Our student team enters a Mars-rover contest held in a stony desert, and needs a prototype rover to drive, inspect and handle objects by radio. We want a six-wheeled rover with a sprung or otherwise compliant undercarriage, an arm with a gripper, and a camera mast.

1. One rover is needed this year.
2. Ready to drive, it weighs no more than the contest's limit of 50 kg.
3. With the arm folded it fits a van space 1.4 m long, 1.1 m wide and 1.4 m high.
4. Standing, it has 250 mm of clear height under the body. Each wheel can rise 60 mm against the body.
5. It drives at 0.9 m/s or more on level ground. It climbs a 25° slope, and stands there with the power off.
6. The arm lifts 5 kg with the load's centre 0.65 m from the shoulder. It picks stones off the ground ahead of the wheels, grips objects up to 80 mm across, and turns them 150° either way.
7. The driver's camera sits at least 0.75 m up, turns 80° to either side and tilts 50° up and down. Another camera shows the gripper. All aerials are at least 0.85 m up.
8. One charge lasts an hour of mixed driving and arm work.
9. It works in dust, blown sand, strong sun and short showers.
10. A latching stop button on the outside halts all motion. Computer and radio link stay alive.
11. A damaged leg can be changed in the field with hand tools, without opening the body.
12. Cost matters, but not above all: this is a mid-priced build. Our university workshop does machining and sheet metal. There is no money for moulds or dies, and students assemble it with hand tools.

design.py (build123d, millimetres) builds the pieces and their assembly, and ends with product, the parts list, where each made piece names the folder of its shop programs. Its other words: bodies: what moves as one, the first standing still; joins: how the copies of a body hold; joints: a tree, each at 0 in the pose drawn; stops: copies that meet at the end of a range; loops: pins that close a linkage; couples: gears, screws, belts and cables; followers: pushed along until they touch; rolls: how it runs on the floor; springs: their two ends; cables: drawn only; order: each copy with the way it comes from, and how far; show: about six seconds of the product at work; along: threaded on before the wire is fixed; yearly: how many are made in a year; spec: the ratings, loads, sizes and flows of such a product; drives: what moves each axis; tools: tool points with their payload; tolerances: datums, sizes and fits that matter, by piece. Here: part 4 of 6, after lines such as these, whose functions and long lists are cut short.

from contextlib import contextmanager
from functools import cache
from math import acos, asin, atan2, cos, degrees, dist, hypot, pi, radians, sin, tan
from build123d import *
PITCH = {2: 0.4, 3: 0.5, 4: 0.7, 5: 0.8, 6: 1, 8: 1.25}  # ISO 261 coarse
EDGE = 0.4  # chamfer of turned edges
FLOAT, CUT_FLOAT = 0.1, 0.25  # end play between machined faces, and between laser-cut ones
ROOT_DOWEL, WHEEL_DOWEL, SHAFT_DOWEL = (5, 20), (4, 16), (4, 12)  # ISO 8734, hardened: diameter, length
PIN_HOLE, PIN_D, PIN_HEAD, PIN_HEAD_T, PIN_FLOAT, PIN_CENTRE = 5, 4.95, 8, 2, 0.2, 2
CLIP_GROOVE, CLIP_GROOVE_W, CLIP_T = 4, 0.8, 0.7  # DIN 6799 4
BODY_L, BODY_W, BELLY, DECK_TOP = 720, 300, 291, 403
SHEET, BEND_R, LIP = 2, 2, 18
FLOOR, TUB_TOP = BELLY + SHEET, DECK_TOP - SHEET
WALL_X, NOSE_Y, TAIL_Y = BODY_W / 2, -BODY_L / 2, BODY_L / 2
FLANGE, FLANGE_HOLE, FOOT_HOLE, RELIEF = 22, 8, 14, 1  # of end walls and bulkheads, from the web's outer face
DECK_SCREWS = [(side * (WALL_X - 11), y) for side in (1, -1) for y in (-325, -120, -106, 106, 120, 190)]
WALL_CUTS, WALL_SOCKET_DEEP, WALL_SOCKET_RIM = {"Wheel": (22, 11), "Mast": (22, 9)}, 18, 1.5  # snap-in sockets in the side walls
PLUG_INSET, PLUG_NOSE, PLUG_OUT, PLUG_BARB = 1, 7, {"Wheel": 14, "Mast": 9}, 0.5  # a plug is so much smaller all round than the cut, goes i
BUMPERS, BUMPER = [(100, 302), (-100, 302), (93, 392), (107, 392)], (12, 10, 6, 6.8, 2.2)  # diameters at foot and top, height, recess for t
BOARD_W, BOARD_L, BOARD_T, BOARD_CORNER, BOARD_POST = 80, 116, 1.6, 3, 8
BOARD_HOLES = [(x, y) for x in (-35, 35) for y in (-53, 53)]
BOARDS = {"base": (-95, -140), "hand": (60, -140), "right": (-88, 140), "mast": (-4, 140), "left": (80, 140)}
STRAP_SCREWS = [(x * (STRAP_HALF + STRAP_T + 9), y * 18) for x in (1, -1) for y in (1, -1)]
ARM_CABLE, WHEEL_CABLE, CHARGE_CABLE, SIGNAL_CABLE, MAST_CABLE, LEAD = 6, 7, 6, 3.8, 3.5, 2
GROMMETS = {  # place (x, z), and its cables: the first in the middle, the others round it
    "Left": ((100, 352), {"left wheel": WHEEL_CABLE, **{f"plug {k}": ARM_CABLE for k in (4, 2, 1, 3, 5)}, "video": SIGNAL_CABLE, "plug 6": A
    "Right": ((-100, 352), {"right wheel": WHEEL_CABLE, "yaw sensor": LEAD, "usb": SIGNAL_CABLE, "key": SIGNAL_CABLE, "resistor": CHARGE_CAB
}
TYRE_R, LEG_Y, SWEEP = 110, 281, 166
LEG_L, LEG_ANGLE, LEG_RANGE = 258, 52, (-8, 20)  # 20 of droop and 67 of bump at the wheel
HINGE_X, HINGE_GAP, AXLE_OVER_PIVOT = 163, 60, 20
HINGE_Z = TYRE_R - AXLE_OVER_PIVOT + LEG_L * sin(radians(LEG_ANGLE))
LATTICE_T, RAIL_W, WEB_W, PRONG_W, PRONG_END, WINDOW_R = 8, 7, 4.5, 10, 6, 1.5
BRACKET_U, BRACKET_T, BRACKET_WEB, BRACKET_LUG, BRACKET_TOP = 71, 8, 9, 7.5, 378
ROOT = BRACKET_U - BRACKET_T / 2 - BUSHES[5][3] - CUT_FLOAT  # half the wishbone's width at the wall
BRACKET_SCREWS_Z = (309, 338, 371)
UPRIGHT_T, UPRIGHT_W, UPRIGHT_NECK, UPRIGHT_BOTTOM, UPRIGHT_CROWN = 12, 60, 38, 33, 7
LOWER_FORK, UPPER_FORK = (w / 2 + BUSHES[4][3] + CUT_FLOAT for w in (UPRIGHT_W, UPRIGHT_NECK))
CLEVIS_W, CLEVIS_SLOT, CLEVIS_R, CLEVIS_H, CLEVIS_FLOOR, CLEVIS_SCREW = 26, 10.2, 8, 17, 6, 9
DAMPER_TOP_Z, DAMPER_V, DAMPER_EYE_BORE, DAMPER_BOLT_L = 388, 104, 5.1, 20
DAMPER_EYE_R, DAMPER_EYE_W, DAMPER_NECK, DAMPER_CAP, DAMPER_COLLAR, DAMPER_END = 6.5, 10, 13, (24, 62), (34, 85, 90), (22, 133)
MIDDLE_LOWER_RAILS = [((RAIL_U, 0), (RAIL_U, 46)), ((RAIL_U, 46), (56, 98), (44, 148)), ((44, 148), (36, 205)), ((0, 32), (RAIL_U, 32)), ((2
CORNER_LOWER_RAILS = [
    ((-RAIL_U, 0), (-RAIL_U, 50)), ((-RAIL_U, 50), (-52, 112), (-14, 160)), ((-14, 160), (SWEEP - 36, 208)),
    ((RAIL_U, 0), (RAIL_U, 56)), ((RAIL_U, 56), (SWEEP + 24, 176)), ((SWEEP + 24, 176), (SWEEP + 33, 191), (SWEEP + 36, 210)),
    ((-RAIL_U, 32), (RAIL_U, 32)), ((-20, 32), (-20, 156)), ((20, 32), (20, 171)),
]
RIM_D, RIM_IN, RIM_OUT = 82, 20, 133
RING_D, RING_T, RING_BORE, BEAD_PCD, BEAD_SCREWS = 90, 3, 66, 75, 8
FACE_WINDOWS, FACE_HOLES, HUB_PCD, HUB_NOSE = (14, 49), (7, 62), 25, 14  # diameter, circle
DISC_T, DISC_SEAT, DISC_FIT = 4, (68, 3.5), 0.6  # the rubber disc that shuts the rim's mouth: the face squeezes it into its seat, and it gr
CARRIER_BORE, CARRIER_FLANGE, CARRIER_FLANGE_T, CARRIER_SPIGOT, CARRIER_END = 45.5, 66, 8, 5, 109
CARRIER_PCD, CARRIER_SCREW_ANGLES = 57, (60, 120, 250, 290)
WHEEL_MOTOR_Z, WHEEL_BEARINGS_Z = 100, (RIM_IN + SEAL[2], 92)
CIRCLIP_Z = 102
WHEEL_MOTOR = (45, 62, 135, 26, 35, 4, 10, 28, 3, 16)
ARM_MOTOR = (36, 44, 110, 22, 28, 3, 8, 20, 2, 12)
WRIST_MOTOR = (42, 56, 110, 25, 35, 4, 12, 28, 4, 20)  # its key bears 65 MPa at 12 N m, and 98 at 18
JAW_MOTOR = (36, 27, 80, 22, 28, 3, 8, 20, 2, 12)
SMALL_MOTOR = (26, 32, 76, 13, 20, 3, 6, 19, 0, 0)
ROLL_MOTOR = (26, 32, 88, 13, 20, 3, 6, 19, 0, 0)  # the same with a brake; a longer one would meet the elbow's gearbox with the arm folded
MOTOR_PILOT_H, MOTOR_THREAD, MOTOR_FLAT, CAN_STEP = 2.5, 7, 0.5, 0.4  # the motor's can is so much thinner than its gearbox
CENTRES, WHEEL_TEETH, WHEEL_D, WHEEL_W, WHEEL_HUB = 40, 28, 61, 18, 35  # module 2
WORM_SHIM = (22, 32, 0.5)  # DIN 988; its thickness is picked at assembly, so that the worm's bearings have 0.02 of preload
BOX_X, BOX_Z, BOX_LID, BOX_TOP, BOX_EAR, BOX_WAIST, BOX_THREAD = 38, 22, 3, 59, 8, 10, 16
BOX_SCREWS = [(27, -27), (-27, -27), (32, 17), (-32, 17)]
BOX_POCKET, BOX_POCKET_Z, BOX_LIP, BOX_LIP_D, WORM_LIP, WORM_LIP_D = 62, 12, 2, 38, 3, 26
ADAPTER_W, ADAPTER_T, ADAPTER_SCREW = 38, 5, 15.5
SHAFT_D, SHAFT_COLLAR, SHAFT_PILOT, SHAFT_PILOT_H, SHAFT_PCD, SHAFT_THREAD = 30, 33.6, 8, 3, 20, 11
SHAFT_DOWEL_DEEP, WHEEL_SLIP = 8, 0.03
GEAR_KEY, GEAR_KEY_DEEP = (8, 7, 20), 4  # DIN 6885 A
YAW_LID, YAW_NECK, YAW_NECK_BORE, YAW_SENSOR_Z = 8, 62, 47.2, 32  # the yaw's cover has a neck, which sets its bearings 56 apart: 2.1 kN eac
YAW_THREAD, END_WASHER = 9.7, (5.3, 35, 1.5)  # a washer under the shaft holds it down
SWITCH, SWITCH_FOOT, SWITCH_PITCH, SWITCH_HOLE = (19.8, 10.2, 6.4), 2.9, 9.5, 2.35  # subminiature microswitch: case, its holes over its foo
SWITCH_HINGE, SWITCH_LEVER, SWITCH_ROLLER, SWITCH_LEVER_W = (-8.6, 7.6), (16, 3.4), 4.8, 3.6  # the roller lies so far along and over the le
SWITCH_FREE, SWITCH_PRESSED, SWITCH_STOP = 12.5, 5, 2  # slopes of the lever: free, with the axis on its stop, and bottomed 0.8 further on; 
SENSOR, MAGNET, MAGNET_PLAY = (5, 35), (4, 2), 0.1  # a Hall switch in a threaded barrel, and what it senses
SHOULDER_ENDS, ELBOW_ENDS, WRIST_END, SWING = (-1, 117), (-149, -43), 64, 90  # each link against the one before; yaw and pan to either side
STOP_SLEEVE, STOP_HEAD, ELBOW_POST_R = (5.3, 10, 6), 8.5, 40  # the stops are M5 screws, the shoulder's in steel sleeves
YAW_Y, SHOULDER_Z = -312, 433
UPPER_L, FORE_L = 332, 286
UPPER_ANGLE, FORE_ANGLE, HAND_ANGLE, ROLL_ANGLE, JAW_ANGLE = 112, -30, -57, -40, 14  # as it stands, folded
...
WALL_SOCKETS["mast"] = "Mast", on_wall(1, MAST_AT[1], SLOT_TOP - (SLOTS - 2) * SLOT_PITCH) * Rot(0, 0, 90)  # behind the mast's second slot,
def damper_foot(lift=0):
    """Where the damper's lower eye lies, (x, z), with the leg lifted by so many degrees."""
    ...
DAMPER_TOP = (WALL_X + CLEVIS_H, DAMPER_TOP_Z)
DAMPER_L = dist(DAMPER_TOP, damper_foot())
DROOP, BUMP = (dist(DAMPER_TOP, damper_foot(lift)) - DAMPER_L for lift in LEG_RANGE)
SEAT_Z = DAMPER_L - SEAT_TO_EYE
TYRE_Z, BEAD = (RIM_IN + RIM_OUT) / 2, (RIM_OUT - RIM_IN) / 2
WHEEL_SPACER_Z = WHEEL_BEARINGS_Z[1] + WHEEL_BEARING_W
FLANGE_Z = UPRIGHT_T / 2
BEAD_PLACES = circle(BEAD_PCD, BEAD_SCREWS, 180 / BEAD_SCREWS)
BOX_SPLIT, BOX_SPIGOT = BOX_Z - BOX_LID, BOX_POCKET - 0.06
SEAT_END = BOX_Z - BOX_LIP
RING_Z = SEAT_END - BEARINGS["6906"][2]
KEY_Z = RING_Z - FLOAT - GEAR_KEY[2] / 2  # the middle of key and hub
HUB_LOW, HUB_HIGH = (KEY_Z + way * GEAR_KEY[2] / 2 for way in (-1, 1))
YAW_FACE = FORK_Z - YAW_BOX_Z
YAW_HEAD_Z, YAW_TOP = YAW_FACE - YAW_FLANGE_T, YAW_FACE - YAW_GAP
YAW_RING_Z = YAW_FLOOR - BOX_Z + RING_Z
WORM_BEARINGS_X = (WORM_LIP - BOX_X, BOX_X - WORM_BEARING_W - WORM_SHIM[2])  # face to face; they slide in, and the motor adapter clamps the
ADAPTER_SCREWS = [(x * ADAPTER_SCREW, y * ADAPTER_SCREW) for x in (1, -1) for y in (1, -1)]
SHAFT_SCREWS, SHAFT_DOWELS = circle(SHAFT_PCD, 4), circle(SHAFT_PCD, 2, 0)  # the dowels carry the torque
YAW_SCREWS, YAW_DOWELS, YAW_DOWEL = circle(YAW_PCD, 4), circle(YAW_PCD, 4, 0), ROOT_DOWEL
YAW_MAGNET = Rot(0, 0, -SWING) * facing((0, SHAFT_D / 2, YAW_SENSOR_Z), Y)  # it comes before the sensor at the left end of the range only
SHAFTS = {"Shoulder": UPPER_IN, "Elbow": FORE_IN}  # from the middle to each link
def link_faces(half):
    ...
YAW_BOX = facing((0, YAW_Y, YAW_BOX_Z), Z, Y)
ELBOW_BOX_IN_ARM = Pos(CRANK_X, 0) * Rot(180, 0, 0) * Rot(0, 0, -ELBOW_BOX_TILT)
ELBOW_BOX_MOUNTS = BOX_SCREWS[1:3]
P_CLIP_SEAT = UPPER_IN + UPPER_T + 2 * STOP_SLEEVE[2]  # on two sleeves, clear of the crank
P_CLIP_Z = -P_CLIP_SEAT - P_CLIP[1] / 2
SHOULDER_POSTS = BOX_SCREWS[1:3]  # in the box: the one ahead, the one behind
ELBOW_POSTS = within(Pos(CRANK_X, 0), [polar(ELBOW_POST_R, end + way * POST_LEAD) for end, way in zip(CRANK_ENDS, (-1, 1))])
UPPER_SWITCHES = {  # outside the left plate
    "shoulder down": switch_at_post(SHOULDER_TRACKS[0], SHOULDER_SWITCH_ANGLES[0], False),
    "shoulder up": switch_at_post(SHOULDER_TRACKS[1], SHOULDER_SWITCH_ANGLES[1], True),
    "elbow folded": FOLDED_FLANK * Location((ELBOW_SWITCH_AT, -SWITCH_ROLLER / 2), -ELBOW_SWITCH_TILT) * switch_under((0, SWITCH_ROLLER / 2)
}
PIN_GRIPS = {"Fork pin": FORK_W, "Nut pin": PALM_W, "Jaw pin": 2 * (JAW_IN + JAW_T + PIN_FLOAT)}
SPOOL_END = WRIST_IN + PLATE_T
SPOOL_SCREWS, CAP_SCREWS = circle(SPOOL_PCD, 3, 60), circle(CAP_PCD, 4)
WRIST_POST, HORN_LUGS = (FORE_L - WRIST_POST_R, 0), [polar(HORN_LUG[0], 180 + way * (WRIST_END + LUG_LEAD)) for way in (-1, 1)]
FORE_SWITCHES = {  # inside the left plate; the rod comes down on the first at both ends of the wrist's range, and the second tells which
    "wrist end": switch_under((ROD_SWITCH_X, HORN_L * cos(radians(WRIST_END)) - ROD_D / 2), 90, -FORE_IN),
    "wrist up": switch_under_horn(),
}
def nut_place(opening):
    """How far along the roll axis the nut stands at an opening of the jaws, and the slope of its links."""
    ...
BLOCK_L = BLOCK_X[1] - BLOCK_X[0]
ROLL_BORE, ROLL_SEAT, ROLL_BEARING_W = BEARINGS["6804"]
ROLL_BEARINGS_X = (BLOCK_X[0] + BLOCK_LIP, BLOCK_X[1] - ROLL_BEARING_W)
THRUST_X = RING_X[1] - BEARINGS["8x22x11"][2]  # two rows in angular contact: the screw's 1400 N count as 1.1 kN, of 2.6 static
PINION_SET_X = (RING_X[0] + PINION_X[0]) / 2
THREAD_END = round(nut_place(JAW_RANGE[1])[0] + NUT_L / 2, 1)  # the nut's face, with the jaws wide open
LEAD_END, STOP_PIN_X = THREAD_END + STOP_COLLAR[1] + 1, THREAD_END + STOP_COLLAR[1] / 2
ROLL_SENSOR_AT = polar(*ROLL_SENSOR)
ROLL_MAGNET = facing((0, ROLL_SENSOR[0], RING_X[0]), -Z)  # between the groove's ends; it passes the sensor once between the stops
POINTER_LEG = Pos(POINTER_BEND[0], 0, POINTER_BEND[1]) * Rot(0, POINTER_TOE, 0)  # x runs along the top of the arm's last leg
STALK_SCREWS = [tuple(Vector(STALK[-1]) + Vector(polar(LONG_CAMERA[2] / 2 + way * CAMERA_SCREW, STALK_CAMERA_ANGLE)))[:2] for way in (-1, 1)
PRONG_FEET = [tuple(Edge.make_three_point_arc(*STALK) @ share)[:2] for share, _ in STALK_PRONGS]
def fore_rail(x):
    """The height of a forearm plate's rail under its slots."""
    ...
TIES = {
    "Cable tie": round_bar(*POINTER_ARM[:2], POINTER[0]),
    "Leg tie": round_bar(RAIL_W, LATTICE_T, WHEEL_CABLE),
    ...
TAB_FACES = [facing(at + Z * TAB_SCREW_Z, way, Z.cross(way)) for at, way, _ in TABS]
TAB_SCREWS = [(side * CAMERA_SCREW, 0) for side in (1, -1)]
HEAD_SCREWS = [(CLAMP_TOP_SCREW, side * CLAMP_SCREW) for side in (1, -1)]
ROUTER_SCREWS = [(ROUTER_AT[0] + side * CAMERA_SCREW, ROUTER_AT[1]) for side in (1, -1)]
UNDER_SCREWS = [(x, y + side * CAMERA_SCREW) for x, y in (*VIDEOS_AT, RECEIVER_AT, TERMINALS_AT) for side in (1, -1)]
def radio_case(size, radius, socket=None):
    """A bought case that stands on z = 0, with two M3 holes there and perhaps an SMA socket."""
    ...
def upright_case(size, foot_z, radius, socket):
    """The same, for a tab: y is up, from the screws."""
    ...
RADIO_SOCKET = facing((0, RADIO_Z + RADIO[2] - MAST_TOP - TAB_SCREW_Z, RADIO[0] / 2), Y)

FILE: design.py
MODEM_SOCKET = facing((MODEM[1] / 2, MODEM_Z + 9 - MAST_TOP - TAB_SCREW_Z, MODEM[0] / 2), X, -Y)
ROUTER_SOCKET = facing((ROUTER_SOCKET_X, -ROUTER[1] / 2, ROUTER[2] - 8), -Y, Z)


@cache
def make_radio():
    return upright_case(RADIO, RADIO_Z, 5, RADIO_SOCKET)


@cache
def make_modem():
    with BuildPart() as case:
        add(upright_case(MODEM, MODEM_Z, MODEM_R, MODEM_SOCKET))
        with Locations(facing((-MODEM[1] / 2, 0, MODEM[0] / 2), -X, Y)):
            with GridLocations(MODEM_LAMP_PITCH, 0, MODEM_LAMPS, 1):
                Drilled(MODEM_LAMP_D, 1)
    return case.part


@cache
def make_lead_plug():  # its two halves are drawn as one
    width, height, length = LEAD_PLUG
    with BuildPart() as plug:
        Box(width - 1, height - 1, length)
        with Locations((0, 0, length / 4 + 0.2), (0, 0, -length / 4 - 0.2)):
            Box(width, height, length / 2 - 0.4)
        chamfer(plug.edges().filter_by(Axis.Z).group_by(SortBy.LENGTH)[-1], 0.8)
    return plug.part


@cache
def make_router():
    return radio_case(ROUTER, 4, ROUTER_SOCKET)


@cache
def make_video_transmitter():
    return radio_case((VIDEO[1], VIDEO[0], VIDEO[2]), 2)


@cache
def make_terminal_block():
    return radio_case(TERMINALS, 1)


@cache
def make_servo_relay():
    with BuildPart() as case:
        Box(*SERVO_RELAY, align=BOTTOM)
        fillet(case.edges().filter_by(Axis.Z), 1)
    return case.part


@cache
def make_receiver():
    with BuildPart() as puck:
        Cylinder(RECEIVER[0] / 2, RECEIVER[1], align=BOTTOM)
        fillet(puck.edges().group_by(Axis.Z)[-1], 6)
        with Locations(*[facing((*xy, 0), -Z) for xy in TAB_SCREWS]):
            Drilled(3, 8)
    return puck.part


@cache
def make_whip():
    return turned(profile((SMA, 0), (11, 0), (11, 12), (6, 34), (4, WHIP_L - 10), (6, WHIP_L - 10), (6, WHIP_L, 1), (0, WHIP_L), (0, 7), (SMA, 7)))


@cache
def make_hanging_aerial():
    """It is folded at its knuckle, toward +x."""
    with BuildPart() as aerial:
        Turned(profile((SMA, 0), (10, 0), (10, 18), (0, 18), (0, 7), (SMA, 7)))
        with Locations(facing((-7, 0, 19), X)):
            Turned(profile((0, 0), (13, 0, 2), (13, HANGING_L + 7, 3), (0, HANGING_L + 7)))
    return aerial.part


def aerial_stem(length):
    """Coaxial stem on an SMA bulkhead plug, which goes through the roof."""
    return turned(profile((0, -9), (SMA, -9), (SMA, 0), (9, 0), (9, 9), (3.6, 9), (3.6, length), (0, length)))


@cache
def make_v_aerial():
    fork = V_AERIAL_L - 52
    with BuildPart() as aerial:
        add(aerial_stem(V_AERIAL_L))
        with Locations((0, 0, fork)):
            Cylinder(4.5, 22)
        with Locations(facing((0, 0, fork), Vector(cos(radians(30)), 0, -sin(radians(30))))):
            Turned(profile((0, 0), (8, 0), (6, 12), (3, 12), (3, 38), (0, 38)))
    return aerial.part


@cache
def make_clover_aerial():
    with BuildPart() as aerial:
        add(aerial_stem(CLOVER_L))
        with Locations((0, 0, CLOVER_L - 8)):
            Cylinder(3.5, 16)
        with PolarLocations(8, 3):
            with Locations(Location((0, 0, CLOVER_L - 6), (45, 0, 0))):
                Torus(7, 1.2)
    return aerial.part


@cache
def make_sma_nut():
    return hexagon_nut(SMA, 8, 2)


# ======== Where every copy lies, what it moves with, and the order of assembly
PLACES, BODIES, JOINS, SEATS, STEPS, SCREWS = {}, {"frame": []}, [], [], [[]], set()
JOINTS, LOOPS, COUPLES, DRIVES, STOPS, FOLLOWERS, SPRINGS, WHEELS = [], [], [], [], [], [], [], []
HERE, OUT_OF_TUB = Location(), [Z * (TUB_TOP - BELLY)]


def listed(vector):
    return [round(c, 9) + 0.0 for c in vector]


def point(place, *at):
    return listed((place * Pos(*at)).position if at else place.position)


def pointing(place, way=Z):
    return listed((place * Pos(way)).position - place.position)


def copies(name, body, *places):
    """Adds copies of a piece to a body, and gives their names."""
    known = PLACES.setdefault(name, [])
    names = [f"{name}-{len(known) + k + 1}" for k in range(len(places))]
    known += places
    BODIES.setdefault(body, []).extend(names)
    return names


def step(names, way, travel, then=(), **words):
    """Traced backward: out along `way`, and then by further moves."""
    moves = {"path": [listed(Vector(way) * travel), *map(listed, then)]} if then else {"from": listed(way), "travel": travel}
    STEPS[-1].append({"put": names, **moves, **words} if any("put" in s for s in STEPS[-1]) else {"put": names})


def put(name, body, *places, way=Z, travel=20, then=(), join=None):
    """Copies that come in along their own direction `way`; join is (kind, copy). Gives the first one's name."""
    names, by_way = copies(name, body, *places), {}
    for copy, place in zip(names, places):
        by_way.setdefault(tuple(pointing(place, way)), []).append(copy)
        JOINS.extend([[copy, join[1], join[0]]] if join else [])
    for direction, together in by_way.items():
        step(together, direction, travel, then)
    return names[0]


def put_unit(place, *parts, way=Z, travel=20):
    """The parts of one bought unit, each as (name, body) or (name, body, turn about z)."""
    names = [copies(part[0], part[1], place * Rot(0, 0, sum(part[2:])))[0] for part in parts]
    step(names, pointing(place, way), travel)
    return names


def put_bearing(size, place, housing, shaft, way=Z, travel=20):
    """Housing and shaft are each (body, piece that the ring is pressed on), or (body,) where it slips in and is clamped or shut in."""
    rings = put_unit(place, (f"Outer ring {size}", housing[0]), (f"Inner ring {size}", shaft[0]), way=way, travel=travel)
    SEATS.extend((ring, seat) for ring, seat in zip(rings, (housing, shaft)) if seat[1:])


def screw(kind, d, length, body, *places, then=()):
    SCREWS.add((kind, d, length))
    return put(f"{kind} screw M{d}x{length}", body, *places, travel=length + 2, then=then)


def dowels(size, body, piece, *places):
    return put("Dowel {}x{}".format(*size), body, *places, travel=size[1] + 1, join=("press", piece))


def pattern(place, points, z=0, way=1):
    """Places at points (x, y) on a level of a place, facing up or down."""
    return [place * facing((x, y, z), way * Z) for x, y in points]


def pin(kind, body, place):
    """A pin through a stack that is centred on the place, with its clip."""
    half = PIN_GRIPS[kind] / 2
    copy = put(kind, body, place * Pos(0, 0, half), travel=2 * half + 4)
    put("E-clip", body, place * Pos(0, 0, -half - PIN_FLOAT - (CLIP_GROOVE_W + CLIP_T) / 2), way=-X, travel=8, join=("snap", copy))


@contextmanager
def aside(group, way, travel, then=()):
    """What is put within is built on the bench, and then fitted as one."""
    STEPS.append([])
    yield
    steps = STEPS.pop()
    STEPS[-1].append({"group": group, "steps": steps})
    step([f"@{group}"], way, travel, then)


def hinge(name, on, place, way=Z, moves=None, **words):
    JOINTS.append({"name": name, "type": "hinge", "on": on, "moves": moves or name, "at": point(place), "axis": pointing(place, way), **words})


def loop(first, second, place, way=Z):
    LOOPS.append({"between": [first, second], "at": point(place), "axis": pointing(place, way)})


def drive(joint, motor, rated, peak, speed, brake=False):
    DRIVES.append({"joint": joint, "by": motor, "rated": rated, "peak": peak, "speed": speed, **({"brake": True} if brake else {})})


def put_switch(name, body, place, way, nut_plate=False):
    """It is fitted from its own side `way`. Gives its lever's joint and copy."""
    joint = f"{name} switch"
    _, lever = put_unit(place, ("Limit switch", body), ("Limit switch lever", joint), way=way * Z, travel=8)
    if nut_plate:
        put("Nut plate", body, place * facing((0, 0, -way * (SWITCH[2] / 2 + PLATE_T)), -way * Z, X), travel=8)
    screw("Cap", 2, 14 if nut_plate else 10, body, *pattern(place, SWITCH_HOLES, way * SWITCH[2] / 2, way))
    hinge(joint, body, place * Pos(SWITCH_HINGE), -Z, range=[0, SWITCH_FREE - SWITCH_STOP])
    return joint, lever


def put_sensor(body, place, seat, travel, way=Z):
    """It is screwed in to its gap, and locked by a nut that lies `seat` behind its tip."""
    put("Home sensor", body, place, way=way, travel=travel)
    put("Sensor nut", body, place * Pos(0, 0, seat), way=way, travel=SENSOR[1])


def tie_on(name, body, holders, *places):
    ties = copies(name, body, *places)
    STEPS[-1].append({"put": ties, "in_place": "tied"})
    JOINS.extend([tie_copy, holder, "tie"] for tie_copy in ties for holder in holders)


def tie_to_motor(name, body, case, motor, way, at=MOTOR_TIE_AT):
    """The cable lies on the side `way` of the motor's copy."""
    piece, number = case.rsplit("-", 1)
    face = PLACES[piece][int(number) - 1]
    backward = Vector(pointing(face, -Z))
    tie_on(name, body, [case], facing(point(face, 0, 0, at - motor[2]), backward, Vector(way).cross(backward)))


def on_bar(path, share, z):
    """The place of a tie on a bar of a flat piece, with the cable at a height z."""
    bar = Edge.make_line(*path) if len(path) == 2 else Edge.make_three_point_arc(*path)
    return facing(bar @ share + Z * z, bar % share, (Z * z).cross(bar % share))


def follow(switch, cam):
    FOLLOWERS.append({"joint": switch[0], "between": [switch[1], cam], "toward": -1})


def build_gearbox(axis, box, link, fixed, turning, cover_screws):
    """The shaft is turned to suit its link, and the worm to suit the wheel. Gives the motor's two parts."""
    worm_body, along, yaw = f"{axis.lower()} worm", box * facing((0, CENTRES, 0), X, -Y), axis == "Yaw"
    turn = degrees(atan2(*pointing(box.inverse() * link, X)[1::-1]))
    spindle, shaft = box * Rot(0, 0, turn), (turning, f"{axis} shaft")
    cover, ring_z, lid, cover_screw = ("Yaw cover", YAW_RING_Z, YAW_LID, 16) if yaw else ("Gear cover", RING_Z, BOX_LID, 12)

    def put_cover():
        copy = put(cover, fixed, box)
        put_bearing("6906", box * Pos(0, 0, ring_z), (fixed, cover), shaft, way=-Z, travel=ring_z - BOX_POCKET_Z + 12)
        return copy

    def put_wheel(way):
        put("Gear key", turning, spindle * facing((SHAFT_D / 2 - GEAR_KEY_DEEP, 0, KEY_Z), X, Z), travel=8)
        return put("Worm wheel", turning, spindle, way=way, travel=75)

    put("Gear housing", fixed, box, travel=60)
    put_bearing("7002", along * Pos(0, 0, WORM_BEARINGS_X[0]), (fixed,), (worm_body, "Worm"), travel=2 * BOX_X)
    put_bearing("6906", box * Pos(0, 0, -SEAT_END), (fixed, "Gear housing"), shaft, travel=2 * BOX_Z)
    with aside(f"{axis} shaft with wheel", pointing(box), 60):
        if yaw:  # its headed shaft goes down through the cover, and gets its wheel from below
            rim = put_cover()
            with aside("Yaw shaft with magnet", pointing(box), YAW_TOP + BOX_Z):
                axle = put("Yaw shaft", turning, spindle)
                dowels(YAW_DOWEL, turning, axle, *pattern(spindle, YAW_DOWELS, YAW_FACE - YAW_DOWEL[1] / 2))
                put("Magnet", turning, spindle * YAW_MAGNET * Pos(0, 0, -EDGE - MAGNET[1]), travel=4, join=("glue", axle))
            put("Shaft ring", turning, box * Pos(0, 0, HUB_HIGH), way=-Z, travel=60)
            wheel = put_wheel(-Z)
            put("Thrust ring", turning, box * Pos(0, 0, -RING_Z), way=-Z)
            STOPS.extend({"joint": "yaw", "at": end, "between": [axle, rim]} for end in (-SWING, SWING))
        else:
            axle = put(f"{axis} shaft", turning, spindle)
            dowels(SHAFT_DOWEL, turning, axle, *[place for face in link_faces(SHAFTS[axis]) for place in pattern(spindle * face, SHAFT_DOWELS, -SHAFT_DOWEL_DEEP)])
            wheel = put_wheel(Z)
    worm = put("Worm", worm_body, along * Rot(0, 0, WHEEL_TEETH * turn), travel=2 * BOX_X)
    put_bearing("7002", along * Pos(0, 0, WORM_BEARINGS_X[1]), (fixed,), (worm_body, "Worm"), travel=12)
    put("Worm shim", fixed, along * Pos(0, 0, BOX_X - WORM_SHIM[2]), travel=3)
    if not yaw:
        with aside(f"{axis} cover", pointing(box), 55):
            put_cover()
    screw("Button", 5, cover_screw, fixed, *pattern(box, cover_screws, BOX_SPLIT + lid))
    if yaw:
        foot = box * facing((0, 0, -SEAT_END), -Z)
        put("End washer", turning, foot)
        screw("Button", 5, 10, turning, foot * Pos(0, 0, END_WASHER[2]))
        put_sensor(fixed, box * facing((0, SHAFT_COLLAR / 2 + SENSOR_GAP, YAW_SENSOR_Z), Y), (YAW_NECK - SHAFT_COLLAR) / 2 - SENSOR_GAP, 15)
    adapter = along * Pos(0, 0, BOX_X)
    with aside(f"{axis} motor", pointing(along), 24):
        put("Motor adapter", fixed, adapter)
        motor = put_unit(adapter * facing((0, 0, ADAPTER_T), -Z, X) * Rot(0, 0, 45), ("Arm motor", fixed), ("Arm motor shaft", worm_body, -45 - WHEEL_TEETH * turn), way=-Z, travel=24)
        screw("Sunk", 3, 10, fixed, *pattern(adapter, circle(ARM_MOTOR[4], 4, 0), 0, -1))
    screw("Cap", 3, 12, fixed, *pattern(adapter, ADAPTER_SCREWS, ADAPTER_T))
    hinge(worm_body, fixed, along)
    joint, way = {"Yaw": ("yaw", 1), "Shoulder": ("shoulder", -1), "Elbow": ("elbow crank", -1)}[axis]
    COUPLES.append({"follows": worm_body, "drive": joint, "ratio": way * WHEEL_TEETH, "between": [worm, wheel], "unit": True})
    return motor


def put_board(name):
    """The base's board slips in between the tub's lip and the yaw motor, which both stay in place."""
    board, tight = Pos(*BOARDS[name], BELLY + BOARD_POST), name == "base"
    put("Motor board", "frame", board, travel=1 if tight else TUB_TOP - BELLY, then=[-X * 4, Z * 45, X * 12, *OUT_OF_TUB] * tight)
    for x, y in BOARD_HOLES:
        screw("Button", 3, 6, "frame", board * Pos(x, y, BOARD_T), then=[*[X * (-2 if x > 0 else 2)] * tight, *OUT_OF_TUB])


def put_wall(name, k, way, travel):
    """With the nuts that the leg brackets are screwed to."""
    place = facing((0, WALLS_Y[k], FLOOR), WALLS[k][1] * Y, -WALLS[k][1] * X)
    with aside(f"Wall {k + 1}", way, travel):
        wall = put(name, "frame", place)
        put("Clinch nut M4", "frame", *[place * facing((side * (WALL_X - 2 * SHEET), z - FLOOR, FLANGE_HOLE), -side * X) for side in (1, -1) for z in BRACKET_SCREWS_Z], travel=3, join=("press", wall))
        if name == "Front bulkhead":
            for piece, (x, z) in (("Motor", YAW_MOTOR_AT), *[(side, at) for side, (at, _) in GROMMETS.items()]):
                put(f"{piece} grommet", "frame", place * Pos(x, z - FLOOR, SHEET), travel=6, join=("snap", wall))
        if name == "Nose wall":
            put("Clinch nut M3", "frame", *pattern(place, [(-x, z - FLOOR) for x, z in BUMPERS], SHEET), travel=3, join=("press", wall))
    return wall


def build_tub():
    tub = put("Tub", "frame", HERE)
    put("Clinch nut M3", "frame", *pattern(HERE, DECK_SCREWS, TUB_TOP - SHEET, -1), travel=3, join=("press", tub))
    put("Clinch nut M4", "frame", *pattern(HERE, STRAP_SCREWS, BELLY, -1), travel=3, join=("press", tub))
    for k in (2, 1, 3, 4):
        put_wall("Front bulkhead" if k == 1 else "Bulkhead", k, Y if k > 2 else -Y, BODY_L / 2 - abs(WALLS_Y[k]) + FLANGE + 2)
    put_wall("Tail wall", 5, Y, FLANGE + 2)
    put("Board standoff", "frame", *pattern(HERE, BOARD_POSTS, BELLY), way=-Z, travel=BOARD_POST + 1, join=("press", tub))
    with aside("Yaw drive", -Y, 210):
        motor = build_gearbox("Yaw", YAW_BOX, YAW_BOX, "frame", "turret", BOX_SCREWS)
        put("Foot plate", "frame", Pos(0, 0, FOOT_Z), way=-Z)
        screw("Sunk", 5, 16, "frame", *pattern(HERE, within(YAW_BOX, BOX_SCREWS), FOOT_Z, -1))
    nose = put_wall("Nose wall", 0, -Y, FLANGE + 2)
    put("Rivet", "frame", *pattern(HERE, RIVETS, BELLY, -1), travel=8)
    screw("Button", 5, 10, "frame", *pattern(HERE, FOOT_SCREWS, BELLY, -1))
    for kind, place in WALL_SOCKETS.values():
        put(f"{kind} socket", "frame", place, travel=WALL_SOCKET_DEEP + 2, join=("snap", tub))
    hinge("yaw", "frame", YAW_BOX, moves="turret", range=[-SWING, SWING])
    drive("yaw", motor, 80, 120, 13, brake=True)
    return tub, nose


def plug_in(name, clear=3, then=()):
    kind, place = WALL_SOCKETS[name]
    socket = 1 + [other for other, (its_kind, _) in WALL_SOCKETS.items() if its_kind == kind].index(name)
    put(f"{kind} plug", "frame", place, travel=PLUG_NOSE + clear, then=then, join=("snap", f"{kind} socket-{socket}"))

def build_wheel(leg, axle):
    upright, wheel, at = f"{leg} upright", f"{leg} wheel", lambda z: axle * Pos(0, 0, z)
    carrier = put("Motor carrier", upright, axle)
    motor = put_unit(at(WHEEL_MOTOR_Z), ("Wheel motor", upright), ("Wheel motor shaft", wheel), way=-Z, travel=130)
    screw("Cap", 4, 14, upright, *pattern(axle, circle(WHEEL_MOTOR[4], 4), CARRIER_END))
    with aside(f"{leg} rim", pointing(axle), 115):
        rim = put("Rim", wheel, axle)
        put_bearing("6810", at(WHEEL_BEARINGS_Z[1]), (wheel, "Rim"), (upright,), travel=45)
        put_bearing("6810", at(WHEEL_BEARINGS_Z[0]), (wheel, "Rim"), (upright,), way=-Z)
        put("Wheel seal", wheel, at(RIM_IN), way=-Z, travel=10, join=("press", rim))
        tyre, _ = put_unit(at(TYRE_Z), ("Tyre", wheel), ("Tyre foam", wheel), travel=130)
        put("Bead ring", wheel, at(RIM_IN - RING_T), way=-Z)
        screw("Button", 3, 10, wheel, *pattern(axle, BEAD_PLACES, RIM_IN - RING_T, -1))
    put("Wheel spacer", upright, at(WHEEL_SPACER_Z), travel=36)
    put("Circlip", upright, at(CIRCLIP_Z), travel=32, join=("snap", carrier))
    put("Wheel hub", wheel, axle, travel=24)
    put("Closing disc", wheel, at(RIM_OUT - DISC_T), travel=14)
    put("Wheel face", wheel, at(RIM_OUT), travel=14)
    screw("Button", 3, 10, wheel, *pattern(axle, BEAD_PLACES, RIM_OUT + RING_T))
    screw("Button", 4, 10, wheel, *pattern(axle, circle(HUB_PCD, 4), RIM_OUT + RING_T))
    WHEELS.append([wheel, tyre])
    drive(wheel, motor, 9.4, 20, 564, brake=True)


def build_leg(leg, side, station, sweep):
    """In its own frame every leg is a left one."""
    base, sweep = Rot(0, 0, 90 - 90 * side) * Pos(0, side * station), side * sweep
    lower, upper, upright, damper, rod = (f"{leg} {part}" for part in ("lower", "upper", "upright", "damper", "rod"))
    down, out = Vector(cos(radians(LEG_ANGLE)), 0, -sin(radians(LEG_ANGLE))), Vector(sin(radians(LEG_ANGLE)), 0, cos(radians(LEG_ANGLE)))
    u, kind, reach = (sweep or side) * Y, "Corner" if sweep else "Middle", abs(sweep) * SWEEP
    roots = [base * Plane((HINGE_X, 0, z), x_dir=u, z_dir=u.cross(down)).location for z in (HINGE_Z, HINGE_Z + HINGE_GAP)]
    axle = base * facing((HINGE_X + LEG_L * down.X, sweep * SWEEP, TYRE_R), X, Y)
    foot = base * facing(Vector(HINGE_X, 0, HINGE_Z) + down * DAMPER_V + out * LATTICE_T / 2, out, -down if sweep > 0 else down)
    clevis_screws, pivots = [(0, CLEVIS_SCREW), (0, -CLEVIS_SCREW)], ((UPRIGHT_W, -AXLE_OVER_PIVOT), (UPRIGHT_NECK, HINGE_GAP - AXLE_OVER_PIVOT))

    def put_bracket(way):
        with aside(f"{leg} bracket {1 + (way < 0)}", pointing(base, way * Y), 12):
            bracket = put("Leg bracket", "frame", base * facing((WALL_X, way * BRACKET_U, HINGE_Z), -Y, X))
            put("Bush 5", "frame", *[base * facing((HINGE_X, way * (BRACKET_U - BRACKET_T / 2), z), -way * Y) for z in (HINGE_Z, HINGE_Z + HINGE_GAP)], travel=6, join=("press", bracket))

    def put_wishbone(body, level, root):
        with aside(f"{body} wishbone", pointing(base, -Y), 12):
            plate = put(f"{kind} {level} wishbone", body, root)
            dowels(ROOT_DOWEL, body, plate, *[root * facing((way * (ROOT - PRONG_W), 0, 0), way * X) for way in (1, -1)])
            if body == lower:
                put("Damper clevis", lower, foot)
                screw("Button", 4, 16, lower, *pattern(foot, clevis_screws, -LATTICE_T, -1))
        return plate

    with aside(f"{leg} leg", pointing(base, X), 25):  # built on the bench, it is held by six screws from outside
        put_bracket(1)
        plates = put_wishbone(lower, "lower", roots[0]), put_wishbone(upper, "upper", roots[1])
        put_bracket(-1)
        with aside(f"{leg} upright", pointing(axle), 45):
            block = put("Upright", upright, axle)
            put("Bush 4", upright, *[axle * facing((way * width / 2, y, 0), way * X) for width, y in pivots for way in (1, -1)], travel=7, join=("press", block))
        for body, root, plate, fork in zip((lower, upper), roots, plates, (LOWER_FORK, UPPER_FORK)):
            dowels(WHEEL_DOWEL, body, plate, *[root * facing((reach + way * (fork + PRONG_W - WHEEL_DOWEL[1]), LEG_L, 0), way * X) for way in (1, -1)])
    screw("Button", 4, 16, "frame", *[base * facing((WALL_X + BRACKET_WEB, way * BRACKET_U, z), X) for way in (1, -1) for z in BRACKET_SCREWS_Z])
    top, (x, z) = base * facing((WALL_X, 0, DAMPER_TOP_Z), X, -Z), damper_foot()
    stroke, bolt = Vector(x - DAMPER_TOP[0], 0, z - DAMPER_TOP[1]), facing((0, CLEVIS_SLOT / 2, CLEVIS_H), -Y)
    eye = base * facing((DAMPER_TOP[0], 0, DAMPER_TOP[1]), stroke, Y.cross(stroke))
    with aside(f"{leg} damper", pointing(base, -down), 13, [Z * 160]):  # from above, through the upper wishbone
        tube, piston = put_unit(eye, ("Damper body", damper), ("Damper rod", rod))
        buffer = put("Bump stop", rod, eye * Pos(0, 0, DAMPER_END[1] - BUMP), travel=24, join=("press", piston))
        coil = put("Front spring" if station < 0 else "Spring", damper, eye * Pos(0, 0, DAMPER_COLLAR[2]), travel=75)
        put("Spring seat", rod, eye, travel=14)
    put("Damper bolt", lower, foot * bolt, travel=DAMPER_BOLT_L + 10)
    put("Damper clevis", "frame", top, way=-X)
    screw("Button", 4, 10, "frame", *pattern(top, clevis_screws, -SHEET, -1), then=[-side * X * LIP, *OUT_OF_TUB])
    put("Damper bolt", "frame", top * bolt, travel=DAMPER_BOLT_L + 10)
    with aside(f"{leg} wheel", pointing(axle), 50):
        build_wheel(leg, axle)
    screw("Cap", 3, 20, upright, *pattern(axle, [polar(CARRIER_PCD / 2, a) for a in CARRIER_SCREW_ANGLES], -FLANGE_Z, -1), then=[-side * X * 100, Y * BODY_L * 1.5])
    plug_in(leg, 12, then=[Vector(pointing(base, down)) * 40, Y * (WHEEL_SOCKETS_Y[leg] - station) * 2])
    over = u.cross(down).dot(out) * (LATTICE_T + WHEEL_CABLE) / 2
    tie_on("Leg tie", lower, plates[:1], *[roots[0] * on_bar((CORNER_LOWER_RAILS if sweep else MIDDLE_LOWER_RAILS)[k], share, over) for k, share in LEG_TIES[side * sweep]])
    lift = lambda place: facing(point(place), pointing(base, -Y))
    hinge(f"{leg} leg", "frame", lift(roots[0]), moves=lower, range=list(LEG_RANGE), holds_by="load")  # the ground sets it, against its spring
    hinge(upper, "frame", lift(roots[1]))
    hinge(upright, lower, lift(roots[0] * Pos(reach, LEG_L)))
    hinge(damper, "frame", lift(eye))
    JOINTS.append({"name": rod, "type": "slide", "on": damper, "moves": rod, "at": point(eye, 0, 0, DAMPER_END[1]), "axis": pointing(eye), "range": [BUMP, DROOP]})
    hinge(f"{leg} wheel", upright, facing(point(axle, 0, 0, TYRE_Z), X))
    loop(upper, upright, lift(roots[1] * Pos(reach, LEG_L)))
    loop(rod, lower, lift(eye * Pos(0, 0, DAMPER_L)))
    STOPS.extend({"joint": f"{leg} leg", "at": end, "between": [tube, other]} for end, other in zip(LEG_RANGE, (piston, buffer)))
    SPRINGS.append({"copy": coil, "from": [damper, point(eye, 0, 0, DAMPER_COLLAR[2])], "to": [rod, point(eye, 0, 0, SEAT_Z)]})


ARM = facing((0, YAW_Y, SHOULDER_Z), -X, -Y)
UPPER = ARM * Rot(0, 0, UPPER_ANGLE)
FORE = UPPER * Location((UPPER_L, 0), FORE_ANGLE - UPPER_ANGLE)
HAND = FORE * Location((FORE_L, 0), HAND_ANGLE - FORE_ANGLE)
GRIP = HAND * Pos(0, ROLL_Y) * Rot(ROLL_ANGLE, 0, 0)
SHOULDER_BOX, ELBOW_BOX = ARM * Rot(0, 180, 0), UPPER * ELBOW_BOX_IN_ARM
CRANK = UPPER * Location((CRANK_X, 0), FORE_ANGLE + 180 + CRANK_SKEW - UPPER_ANGLE)
SPOOL_AT = FORE * Location((SPOOL_X, 0), HAND_ANGLE + 90 - FORE_ANGLE)
ALONG = facing((0, 0, 0), X, Y)  # for round pieces on the roll axis
ROLL_MOTOR_AT = HAND * Pos(0, ROLL_Y - ROLL_CENTRES) * ALONG
SIDES = ((1, "Right"), (-1, "Left"))


def outward(place, side, z, x=0, y=0):
    """A place on the right (1) or left (-1) of the arm, facing out."""
    return place * facing((x, y, side * z), side * Z, X)


def build_upper_arm():
    turret = facing((0, YAW_Y, FORK_Z), Z, -Y)
    put("Turret", "turret", turret)
    screw("Cap", 5, 16, "turret", *pattern(turret, YAW_SCREWS, FORK_BASE - FORK_COUNTERBORE[1]))
    with aside("Shoulder drive", Z, 30):
        motor = build_gearbox("Shoulder", SHOULDER_BOX, UPPER, "turret", "upper arm", BOX_SCREWS[3:])
    screw("Sunk", 5, 16, "turret", *[outward(SHOULDER_BOX, side, BOX_Z + FORK_CHEEK, *BOX_SCREWS[0]) for side, _ in SIDES])
    posts = {}
    for side, _ in SIDES:
        for k, (xy, foot, count) in enumerate(zip(SHOULDER_POSTS, (BOX_Z + FORK_CHEEK, BOX_Z), (1, 2))):
            for _ in range(count):
                sleeve_copy = put("Stop sleeve", "turret", outward(SHOULDER_BOX, -side, foot, *xy), travel=8)
                foot += STOP_SLEEVE[2]
            posts[side, k] = sleeve_copy, screw("Cap", 5, 25, "turret", outward(SHOULDER_BOX, -side, foot, *xy))
    hinge("shoulder", "turret", ARM, moves="upper arm", range=[end - UPPER_ANGLE for end in SHOULDER_ENDS])  # with the elbow folded, the controller stops it at -100, before the wrist meets the nose
    drive("shoulder", motor, 80, 120, 13, brake=True)
    tie_to_motor("Shoulder motor tie", "turret", motor[0], ARM_MOTOR, X)
    with aside("Elbow drive", pointing(UPPER), 70):
        motor = build_gearbox("Elbow", ELBOW_BOX, CRANK, "upper arm", "elbow crank", [xy for xy in BOX_SCREWS if xy not in ELBOW_BOX_MOUNTS])
        put("Box spacer", "upper arm", *[outward(ELBOW_BOX, -1, BOX_Z, *xy) for xy in ELBOW_BOX_MOUNTS])
        plate = put("Right upper plate", "upper arm", UPPER * Pos(0, 0, UPPER_IN))
        screw("Sunk", 5, 25, "upper arm", *[outward(ELBOW_BOX, -1, UPPER_IN + UPPER_T, *xy) for xy in ELBOW_BOX_MOUNTS])
    screw("Button", 5, 14, "upper arm", *[outward(UPPER, 1, UPPER_IN + UPPER_T, *xy) for xy in SHAFT_SCREWS])
    put("Box spacer", "upper arm", *[outward(ELBOW_BOX, 1, BOX_Z, *xy) for xy in ELBOW_BOX_MOUNTS])
    put("Left upper plate", "upper arm", UPPER * Pos(0, 0, -UPPER_IN), way=-Z)
    screw("Sunk", 5, 25, "upper arm", *[outward(ELBOW_BOX, 1, UPPER_IN + UPPER_T, *xy) for xy in ELBOW_BOX_MOUNTS])
    screw("Button", 5, 14, "upper arm", *[outward(UPPER, -1, UPPER_IN + UPPER_T, *xy) for xy in SHAFT_SCREWS])
    put("Elbow tie", "upper arm", UPPER * Pos(UPPER_L, 0), way=X, travel=30)
    switches = {name: put_switch(name, "upper arm", UPPER * place, -round(pointing(place)[2])) for name, place in UPPER_SWITCHES.items()}
    for side, _ in SIDES:
        heads = [screw("Cap", 5, 6, "upper arm", outward(UPPER, side, UPPER_IN + UPPER_T, *xy)) for xy in ELBOW_POSTS]
        crank = put("Elbow crank", "elbow crank", outward(CRANK, side, FORE_IN + PLATE_T / 2))
        screw("Button", 5, 14, "elbow crank", *[outward(CRANK, side, FORE_IN + PLATE_T, *xy) for xy in SHAFT_SCREWS])
    elbow_range = [end - FORE_ANGLE + UPPER_ANGLE for end in ELBOW_ENDS]
    hinge("elbow", "upper arm", FORE, moves="forearm", range=elbow_range)
    hinge("elbow crank", "upper arm", CRANK)
    drive("elbow", motor, 80, 120, 13, brake=True)  # the gearbox turns the cranks, and the rods turn the elbow as far
    tie_to_motor("Elbow motor tie", "upper arm", motor[0], ARM_MOTOR, pointing(ELBOW_BOX, Y))
    for k in range(2):
        put("Stop sleeve", "upper arm", outward(UPPER, -1, UPPER_IN + UPPER_T + k * STOP_SLEEVE[2], *P_CLIP_SCREW), travel=8)
    put("P-clip", "upper arm", UPPER * Pos(*P_CLIP_AT, P_CLIP_Z), way=-Z)
    screw("Button", 5, 20, "upper arm", outward(UPPER, -1, P_CLIP_SEAT + P_CLIP_TAB, *P_CLIP_SCREW))
    for k, name in enumerate(("shoulder down", "shoulder up")):
        STOPS.append({"joint": "shoulder", "at": SHOULDER_ENDS[k] - UPPER_ANGLE, "between": [plate, posts[1, k][0]]})
        STOPS.append({"joint": "elbow", "at": elbow_range[k], "between": [crank, heads[k]]})
        follow(switches[name], posts[-1, k][1])
    follow(switches["elbow folded"], crank)


def build_forearm():
    bushes = lambda side, plate: put("Bush 8", "forearm", *[FORE * facing((x, 0, side * FORE_IN), -side * Z) for x in (0, FORE_L)], travel=6, join=("press", plate))
    post = lambda side: screw("Cap", 4, 5, "forearm", FORE * facing((*WRIST_POST, side * FORE_IN), -side * Z))
    with aside("Forearm", pointing(UPPER, X), 45):
        plates = {1: put("Right forearm plate", "forearm", FORE * Pos(0, 0, FORE_IN))}
        bushes(1, plates[1])
        head = post(1)
        motor = put_unit(FORE * facing((SPOOL_X, 0, FORE_IN + PLATE_T), -Z, X), ("Wrist motor", "forearm"), ("Wrist motor shaft", "spool", FORE_ANGLE - HAND_ANGLE - 90), way=-Z, travel=30)
        screw("Sunk", 4, 10, "forearm", *pattern(FORE * Pos(SPOOL_X, 0), circle(WRIST_MOTOR[4], 4), FORE_IN, -1))
        with aside("Spool with cranks", pointing(FORE, -Z), 26):
            put("Spool", "spool", SPOOL_AT)
            for side, hand in SIDES:
                put(f"{hand} wrist crank", "spool", SPOOL_AT * Pos(0, 0, side * WRIST_IN), way=side * Z)
                screw("Sunk", 3, 10, "spool", *pattern(SPOOL_AT, SPOOL_SCREWS, side * SPOOL_END, side))
        put("Forearm tie", "forearm", FORE * Pos(FORE_TIE_X, 0), way=-Z)
        with aside("Left forearm side", pointing(FORE, -Z), 16):
            plates[-1] = put("Left forearm plate", "forearm", FORE * Pos(0, 0, -FORE_IN))
            bushes(-1, plates[-1])
            post(-1)
            cap = outward(FORE, -1, FORE_IN + PLATE_T, SPOOL_X)
            with aside("Cap with bearing", pointing(cap), 5):
                put("Bearing cap", "forearm", cap)
                put_bearing("608", cap, ("forearm",), ("spool", "Spool"), way=-Z, travel=9)
            screw("Sunk", 3, 12, "forearm", *pattern(cap, CAP_SCREWS, -PLATE_T, -1))
            switches = {name: put_switch(name, "forearm", FORE * place, 1, nut_plate=True) for name, place in FORE_SWITCHES.items()}
        screw("Button", 5, 14, "forearm", *[outward(FORE, side, FORE_IN + PLATE_T, FORE_TIE_X) for side, _ in SIDES])
    put("Pivot screw 8", "upper arm", *[outward(FORE, side, UPPER_IN + UPPER_T) for side, _ in SIDES])
    wrist_range = [FORE_ANGLE - HAND_ANGLE + way * WRIST_END for way in (-1, 1)]
    hinge("wrist", "forearm", HAND, range=wrist_range)
    STOPS.extend({"joint": "wrist", "at": end, "between": ["Right horn-1", head]} for end in wrist_range)
    hinge("spool", "forearm", SPOOL_AT)
    drive("wrist", motor, 12, 18, 30, brake=True)  # likewise, by the spool and its rods
    tie_to_motor("Wrist motor tie", "forearm", motor[0], WRIST_MOTOR, pointing(FORE, -Y))
    for name, (x, side, face) in FORE_TIES.items():
        z = side * (FORE_IN + PLATE_T / 2 + face * (PLATE_T / 2 + TIES[name][0][2]))
        tie_on(name, "forearm", [plates[side]], FORE * facing((x, -(FORE_SLOT_W + fore_rail(x)) / 2, z), X, side * face * Y))
    follow(switches["wrist end"], "Wrist rod-2")
    follow(switches["wrist up"], "Left horn-1")


def build_jaws(lead):
    nut_x, slope = nut_place(JAW_ANGLE)
    nut = put("Lead nut", "nut", GRIP * Pos(nut_x, 0), way=X, travel=36)
    collar = put("Stop collar", "lead screw", GRIP * ALONG * Pos(0, 0, THREAD_END), travel=12)
    put("Spring pin", "lead screw", GRIP * ALONG * facing((0, 0, STOP_PIN_X), X, Z), travel=14, join=("press", lead))
    shut, wide = nut_place(JAW_RANGE[0])[0] - nut_x, THREAD_END - NUT_L / 2 - nut_x
    JOINTS.append({"name": "grip", "type": "slide", "on": "hand", "moves": "nut", "at": point(GRIP, nut_x, 0), "axis": pointing(GRIP, X), "range": [shut, wide]})
    STOPS.append({"joint": "grip", "at": wide, "between": [nut, collar]})
    for body, half in (("upper jaw", GRIP), ("lower jaw", GRIP * Rot(180, 0, 0))):
        jaw, link = half * Location(JAW_PIVOT, JAW_ANGLE), half * Location((nut_x, NUT_PIN), slope)
        hinge(body, "hand", jaw)
        for side, hand in SIDES:
            link_body = f"{body} {hand.lower()} link"
            put("Jaw link", link_body, link * Pos(0, 0, side * (PALM_W - JAW_T) / 2), way=side * Z, travel=10)
            hinge(link_body, "nut", link)
            loop(link_body, body, link * Pos(LINK_L, 0))
        pin("Nut pin", "nut", link)
        with aside(body, pointing(half, Y), 40):
            layers = (("Jaw plate", -JAW_IN - JAW_T / 2), ("Jaw pad", -JAW_IN), ("Middle finger", 0), ("Jaw pad", JAW_T / 2), ("Jaw plate", JAW_IN + JAW_T / 2))
            stack = [put(piece, body, jaw * Pos(0, 0, z), travel=5) for piece, z in layers]
            screw("Cap", 3, 50, body, *pattern(jaw, JAW_SCREWS, JAW_IN + JAW_T))
            put("Lock nut M3", body, *pattern(jaw, JAW_SCREWS, -JAW_IN - JAW_T, -1), travel=8)
            rubber = put("Jaw facing", body, jaw * facing((Vector(JAW_PAD[0]) + Vector(JAW_PAD[1])) / 2, -Y, X), travel=8)
            JOINS.extend([rubber, pad, "glue"] for pad in stack[1::2])
        pin("Jaw pin", body, jaw)
        pin("Jaw pin", body, jaw * Pos(*JAW_LINK_PIN))
    return nut


def build_pointer(half):
    """A laser pointer with its own cell and button, tied to its arm; the two spots meet a little ahead of the jaws' tips."""
    on_leg = lambda along: half * POINTER_LEG * facing((along, 0, POINTER[0] / 2), X, Y)
    arm = put("Pointer arm", "hand", half, travel=8)
    screw("Button", 3, 6, "hand", *pattern(half, [(x, 0) for x in POINTER_SCREWS], PALM_W / 2 + POINTER_ARM[1]))
    pointer = put("Laser pointer", "hand", on_leg(POINTER_BACK), way=Y, travel=10)
    tie_on("Cable tie", "hand", (arm, pointer), *map(on_leg, POINTER_TIES))


def build_hand():
    roll, grip = HAND * Pos(0, ROLL_Y) * ALONG, GRIP * ALONG
    at = lambda place, x: place * Pos(0, 0, x)
    with aside("Wrist and hand", pointing(FORE, X), 120):
        put("Wrist block", "wrist", HAND)
        put_bearing("6804", at(roll, ROLL_BEARINGS_X[0]), ("wrist",), ("hand", "Roll spindle"), travel=BLOCK_L)
        put("Roll spacer", "wrist", at(roll, ROLL_BEARINGS_X[0] + ROLL_BEARING_W), travel=BLOCK_L)
        put("Inner spacer", "hand", at(grip, ROLL_BEARINGS_X[0] + ROLL_BEARING_W), travel=BLOCK_L)
        put_bearing("6804", at(roll, ROLL_BEARINGS_X[1]), ("wrist",), ("hand", "Roll spindle"), travel=9)
        front = BLOCK_X[1] + PLATE_T
        mesh_turn = 180 / PINION_TEETH - ROLL_ANGLE * RING_TEETH / PINION_TEETH
        with aside("Wrist front", pointing(roll), 97):
            plate = put("Wrist plate", "wrist", at(roll, BLOCK_X[1]))
            motor = put_unit(at(ROLL_MOTOR_AT, BLOCK_X[1]), ("Roll motor", "wrist"), ("Roll motor shaft", "pinion", mesh_turn), way=-Z, travel=22)
            screw("Sunk", 3, 10, "wrist", *pattern(ROLL_MOTOR_AT, circle(SMALL_MOTOR[4], 4), front))
            put_sensor("wrist", roll * facing((*ROLL_SENSOR_AT, RING_X[0] - SENSOR_GAP), -Z), RING_X[0] - SENSOR_GAP - BLOCK_X[1], 6)
            camera = HAND * facing((front, WRIST_CAMERA_Y, 0), X, Z)
            put("Box camera", "wrist", camera)
            screw("Button", 3, 10, "wrist", *pattern(camera, TAB_SCREWS, -PLATE_T, -1))
        screw("Sunk", 4, 12, "wrist", *pattern(roll, FRONT_SCREWS, front))
        pinion_at = ROLL_MOTOR_AT * Rot(0, 0, mesh_turn)
        pinion = put("Roll pinion", "pinion", pinion_at)
        screw("Set", 4, 5, "pinion", pinion_at * facing((SMALL_MOTOR[6] / 2 - MOTOR_FLAT + 5, 0, PINION_SET_X), X))
        pin_at = roll * Pos(0, ROLL_PIN_Y, BLOCK_X[1] + FLOAT)
        stop_pin = put("Dowel {}x{}".format(*ROLL_PIN), "roll stop", pin_at)
        with aside("Spindle with magnet", pointing(grip), 55):
            spindle = put("Roll spindle", "hand", grip)
            put("Magnet", "hand", grip * ROLL_MAGNET * Pos(0, 0, -MAGNET[1]), travel=4, join=("glue", spindle))
        with aside("Lead screw with bearing", pointing(grip), 65):
            lead = put("Lead screw", "lead screw", grip)
            put_bearing("8x22x11", at(grip, THRUST_X), ("hand",), ("lead screw",), travel=82)
            put(f"Lock nut M{LEAD_D}", "lead screw", at(grip, RING_X[1]), travel=70)
        put("Collar ring", "hand", at(grip, COLLAR_X[1]), way=-Z)
        with aside("Jaw drive", pointing(grip, -Z), 24):
            put("Motor collar", "hand", grip)
            jaw_motor = put_unit(at(grip, COLLAR_X[0]), ("Jaw motor", "hand"), ("Jaw motor shaft", "lead screw"), way=-Z, travel=24)
            screw("Sunk", 3, 16, "hand", *pattern(grip, circle(JAW_MOTOR[4], 4), COLLAR_X[1]))
        screw("Set", 4, 10, "hand", *[grip * facing(way * (ROLL_BORE / 2 + 10) + Z * COLLAR_SET_X, way) for way in (X, Y)])
        palm = put("Palm", "hand", GRIP, way=X, travel=70)
        screw("Cap", 4, 30, "hand", *pattern(grip, PALM_SCREWS, RING_X[1] + PALM_T))
        hinge("wrist roll", "wrist", roll, moves="hand", range=[way * ROLL_END - ROLL_ANGLE for way in (-1, 1)])
        JOINTS.append({"name": "roll stop", "type": "slide", "on": "wrist", "moves": "roll stop", "at": point(pin_at, 0, 0, PLATE_T / 2), "axis": pointing(roll, X), "range": [-ROLL_PIN_RUN, ROLL_PIN_RUN]})
        FOLLOWERS.append({"joint": "roll stop", "between": [stop_pin, spindle], "pushed": True})
        STOPS.extend({"joint": "roll stop", "at": way * ROLL_PIN_RUN, "between": [stop_pin, plate]} for way in (-1, 1))
        hinge("pinion", "wrist", ROLL_MOTOR_AT)
        hinge("lead screw", "hand", grip)
        nut = build_jaws(lead)
        for half in (GRIP, GRIP * Rot(180, 0, 0)):
            build_pointer(half)
        for side, hand in SIDES:
            put(f"{hand} horn", "wrist", HAND * Pos(0, 0, side * WRIST_IN), way=side * Z)
            screw("Sunk", 4, 12, "wrist", outward(HAND, side, SPOOL_END, *HORN_SCREW))
        stalk = put("Camera stalk", "wrist", HAND, way=Y)
        screw("Button", 3, 10, "wrist", *[HAND * facing((x, ROLL_Y + BLOCK_HALF + FIN_T, z), Y) for x, z in FIN_SCREWS])
        look = Vector(polar(1, STALK_CAMERA_ANGLE))
        put("Long camera", "wrist", HAND * facing((*STALK[-1], -(FIN_T + LONG_CAMERA[1]) / 2), look, (-Z).cross(look)), way=Y)
        screw("Button", 3, 8, "wrist", *pattern(HAND, STALK_SCREWS, FIN_T / 2))
        put("Stalk fork", "wrist", HAND * Pos(0, 0, FIN_T / 2))
        screw("Button", 3, 6, "wrist", *pattern(HAND, PRONG_FEET, 1.5 * FIN_T))
    put("Pivot screw 8", "wrist", *[outward(HAND, side, SPOOL_END) for side, _ in SIDES])
    tie_to_motor("Roll motor tie", "wrist", motor[0], ROLL_MOTOR, pointing(HAND, Z - Y))
    tie_to_motor("Jaw motor tie", "hand", jaw_motor[0], JAW_MOTOR, pointing(GRIP, -Z), JAW_TIE_AT)
    tie_on("Stalk tie", "wrist", [stalk], *[HAND * on_bar(STALK, share, -(FIN_T + SIGNAL_CABLE) / 2) for share in STALK_TIES])
    COUPLES.append({"follows": "pinion", "drive": "wrist roll", "ratio": -RING_TEETH / PINION_TEETH, "between": [pinion, spindle]})
    COUPLES.append({"follows": "lead screw", "drive": "grip", "ratio": -360 / PITCH[LEAD_D], "between": [lead, nut]})
    drive("wrist roll", motor, 5.4, 9, 58, brake=True)
    drive("grip", jaw_motor, 900, 1400, 4)
    return palm


def build_rods(kind, link, lever, lever_length, centres, z, first, second):
    """The two push rods of a parallelogram, parallel to a link."""
    for side, hand in SIDES:
        body = f"{hand.lower()} {kind.lower()} rod"
        start = facing(point(lever, lever_length, 0, side * z), pointing(link, side * Z), pointing(link, X))
        with aside(body, pointing(link, Y), 20):
            put(f"{kind} rod", body, start * facing((centres / 2, 0, 0), X))
            for end, nut, fork in ((start, "Rod nut", "Rod fork"), (start * Location((centres, 0), 180), "Left-hand rod nut", "Left-hand rod fork")):
                put(nut, body, end * facing((FORK_REACH, 0, 0), X), way=-Z, travel=ROD_THREAD + 4)
                put(fork, body, end, way=-X, travel=ROD_THREAD + 4)
        pin("Fork pin", body, start)
        pin("Fork pin", body, start * Location((centres, 0), 180))
        hinge(body, first, start)
        loop(body, second, start * Pos(centres, 0))


MAST = Pos(*MAST_AT)
TRAY = MAST * Pos(0, 0, MAST_TOP)
ROOF_AT = TRAY * Pos(0, 0, SHEET + ROOF_POST)
PAN = MAST * Location((*PAN_AT, YOKE_Z), PAN_ANGLE)

TILT = PAN * Pos(0, 0, TILT_Z) * Rot(90 + TILT_ANGLE, 0, 0)
ROUTER_PLACE = TRAY * facing(ROUTER_AT, -Z, X)


def build_head():
    put("Head tray", "frame", TRAY)
    screw("Button", 4, 10, "frame", *pattern(TRAY, HEAD_SCREWS, SHEET))
    put("Router", "frame", ROUTER_PLACE)
    screw("Button", 3, 8, "frame", *pattern(TRAY, ROUTER_SCREWS, SHEET))
    for piece, face in zip(("Radio", "Modem", "Box camera"), TAB_FACES):
        put(piece, "frame", TRAY * face)
        screw("Button", 3, 8, "frame", *pattern(TRAY * face, TAB_SCREWS, -SHEET, -1))
    for piece, xy in zip(("Long-range transmitter", "Video transmitter"), VIDEOS_AT):
        put(piece, "frame", TRAY * Location((*xy, SHEET), 90), travel=45)
    put("Terminal block", "frame", TRAY * Location((*TERMINALS_AT, SHEET), 90))
    put("Satellite receiver", "frame", TRAY * Location((*RECEIVER_AT, SHEET), 90))
    put("Servo relay", "frame", TRAY * Pos(*SERVO_RELAY_AT, SHEET), join=("glue", "Head tray-1"))
    put("Roof post", "frame", *pattern(TRAY, ROOF_POSTS, SHEET))
    screw("Button", 3, 8, "frame", *pattern(TRAY, UNDER_SCREWS + ROOF_POSTS, 0, -1))
    with aside("Roof with aerials", Z, 20):
        put("Head roof", "frame", ROOF_AT)
        put("V aerial", "frame", ROOF_AT * Location((*V_AERIAL_AT, SHEET), 50))
        put("Clover aerial", "frame", ROOF_AT * Pos(*CLOVER_AT, SHEET))
        put("SMA nut", "frame", *pattern(ROOF_AT, (V_AERIAL_AT, CLOVER_AT), 0, -1))
    screw("Button", 3, 8, "frame", *pattern(ROOF_AT, ROOF_POSTS, SHEET))
    put("Whip", "frame", TRAY * TAB_FACES[0] * RADIO_SOCKET)
    put("Hanging aerial", "frame", TRAY * TAB_FACES[1] * MODEM_SOCKET, ROUTER_PLACE * ROUTER_SOCKET)
    tie_on("Modem tie", "frame", ["Modem-1"], TRAY * facing((TRAY_X[1] + MODEM[0] / 2, MODEM_Y, MODEM_TIE_Z), Z, -Y))
    put("Lead plug", "frame", TRAY * facing(LEAD_PLUG_AT, LEAD_PLUG_WAY, Z.cross(Vector(LEAD_PLUG_WAY))), way=-Z)
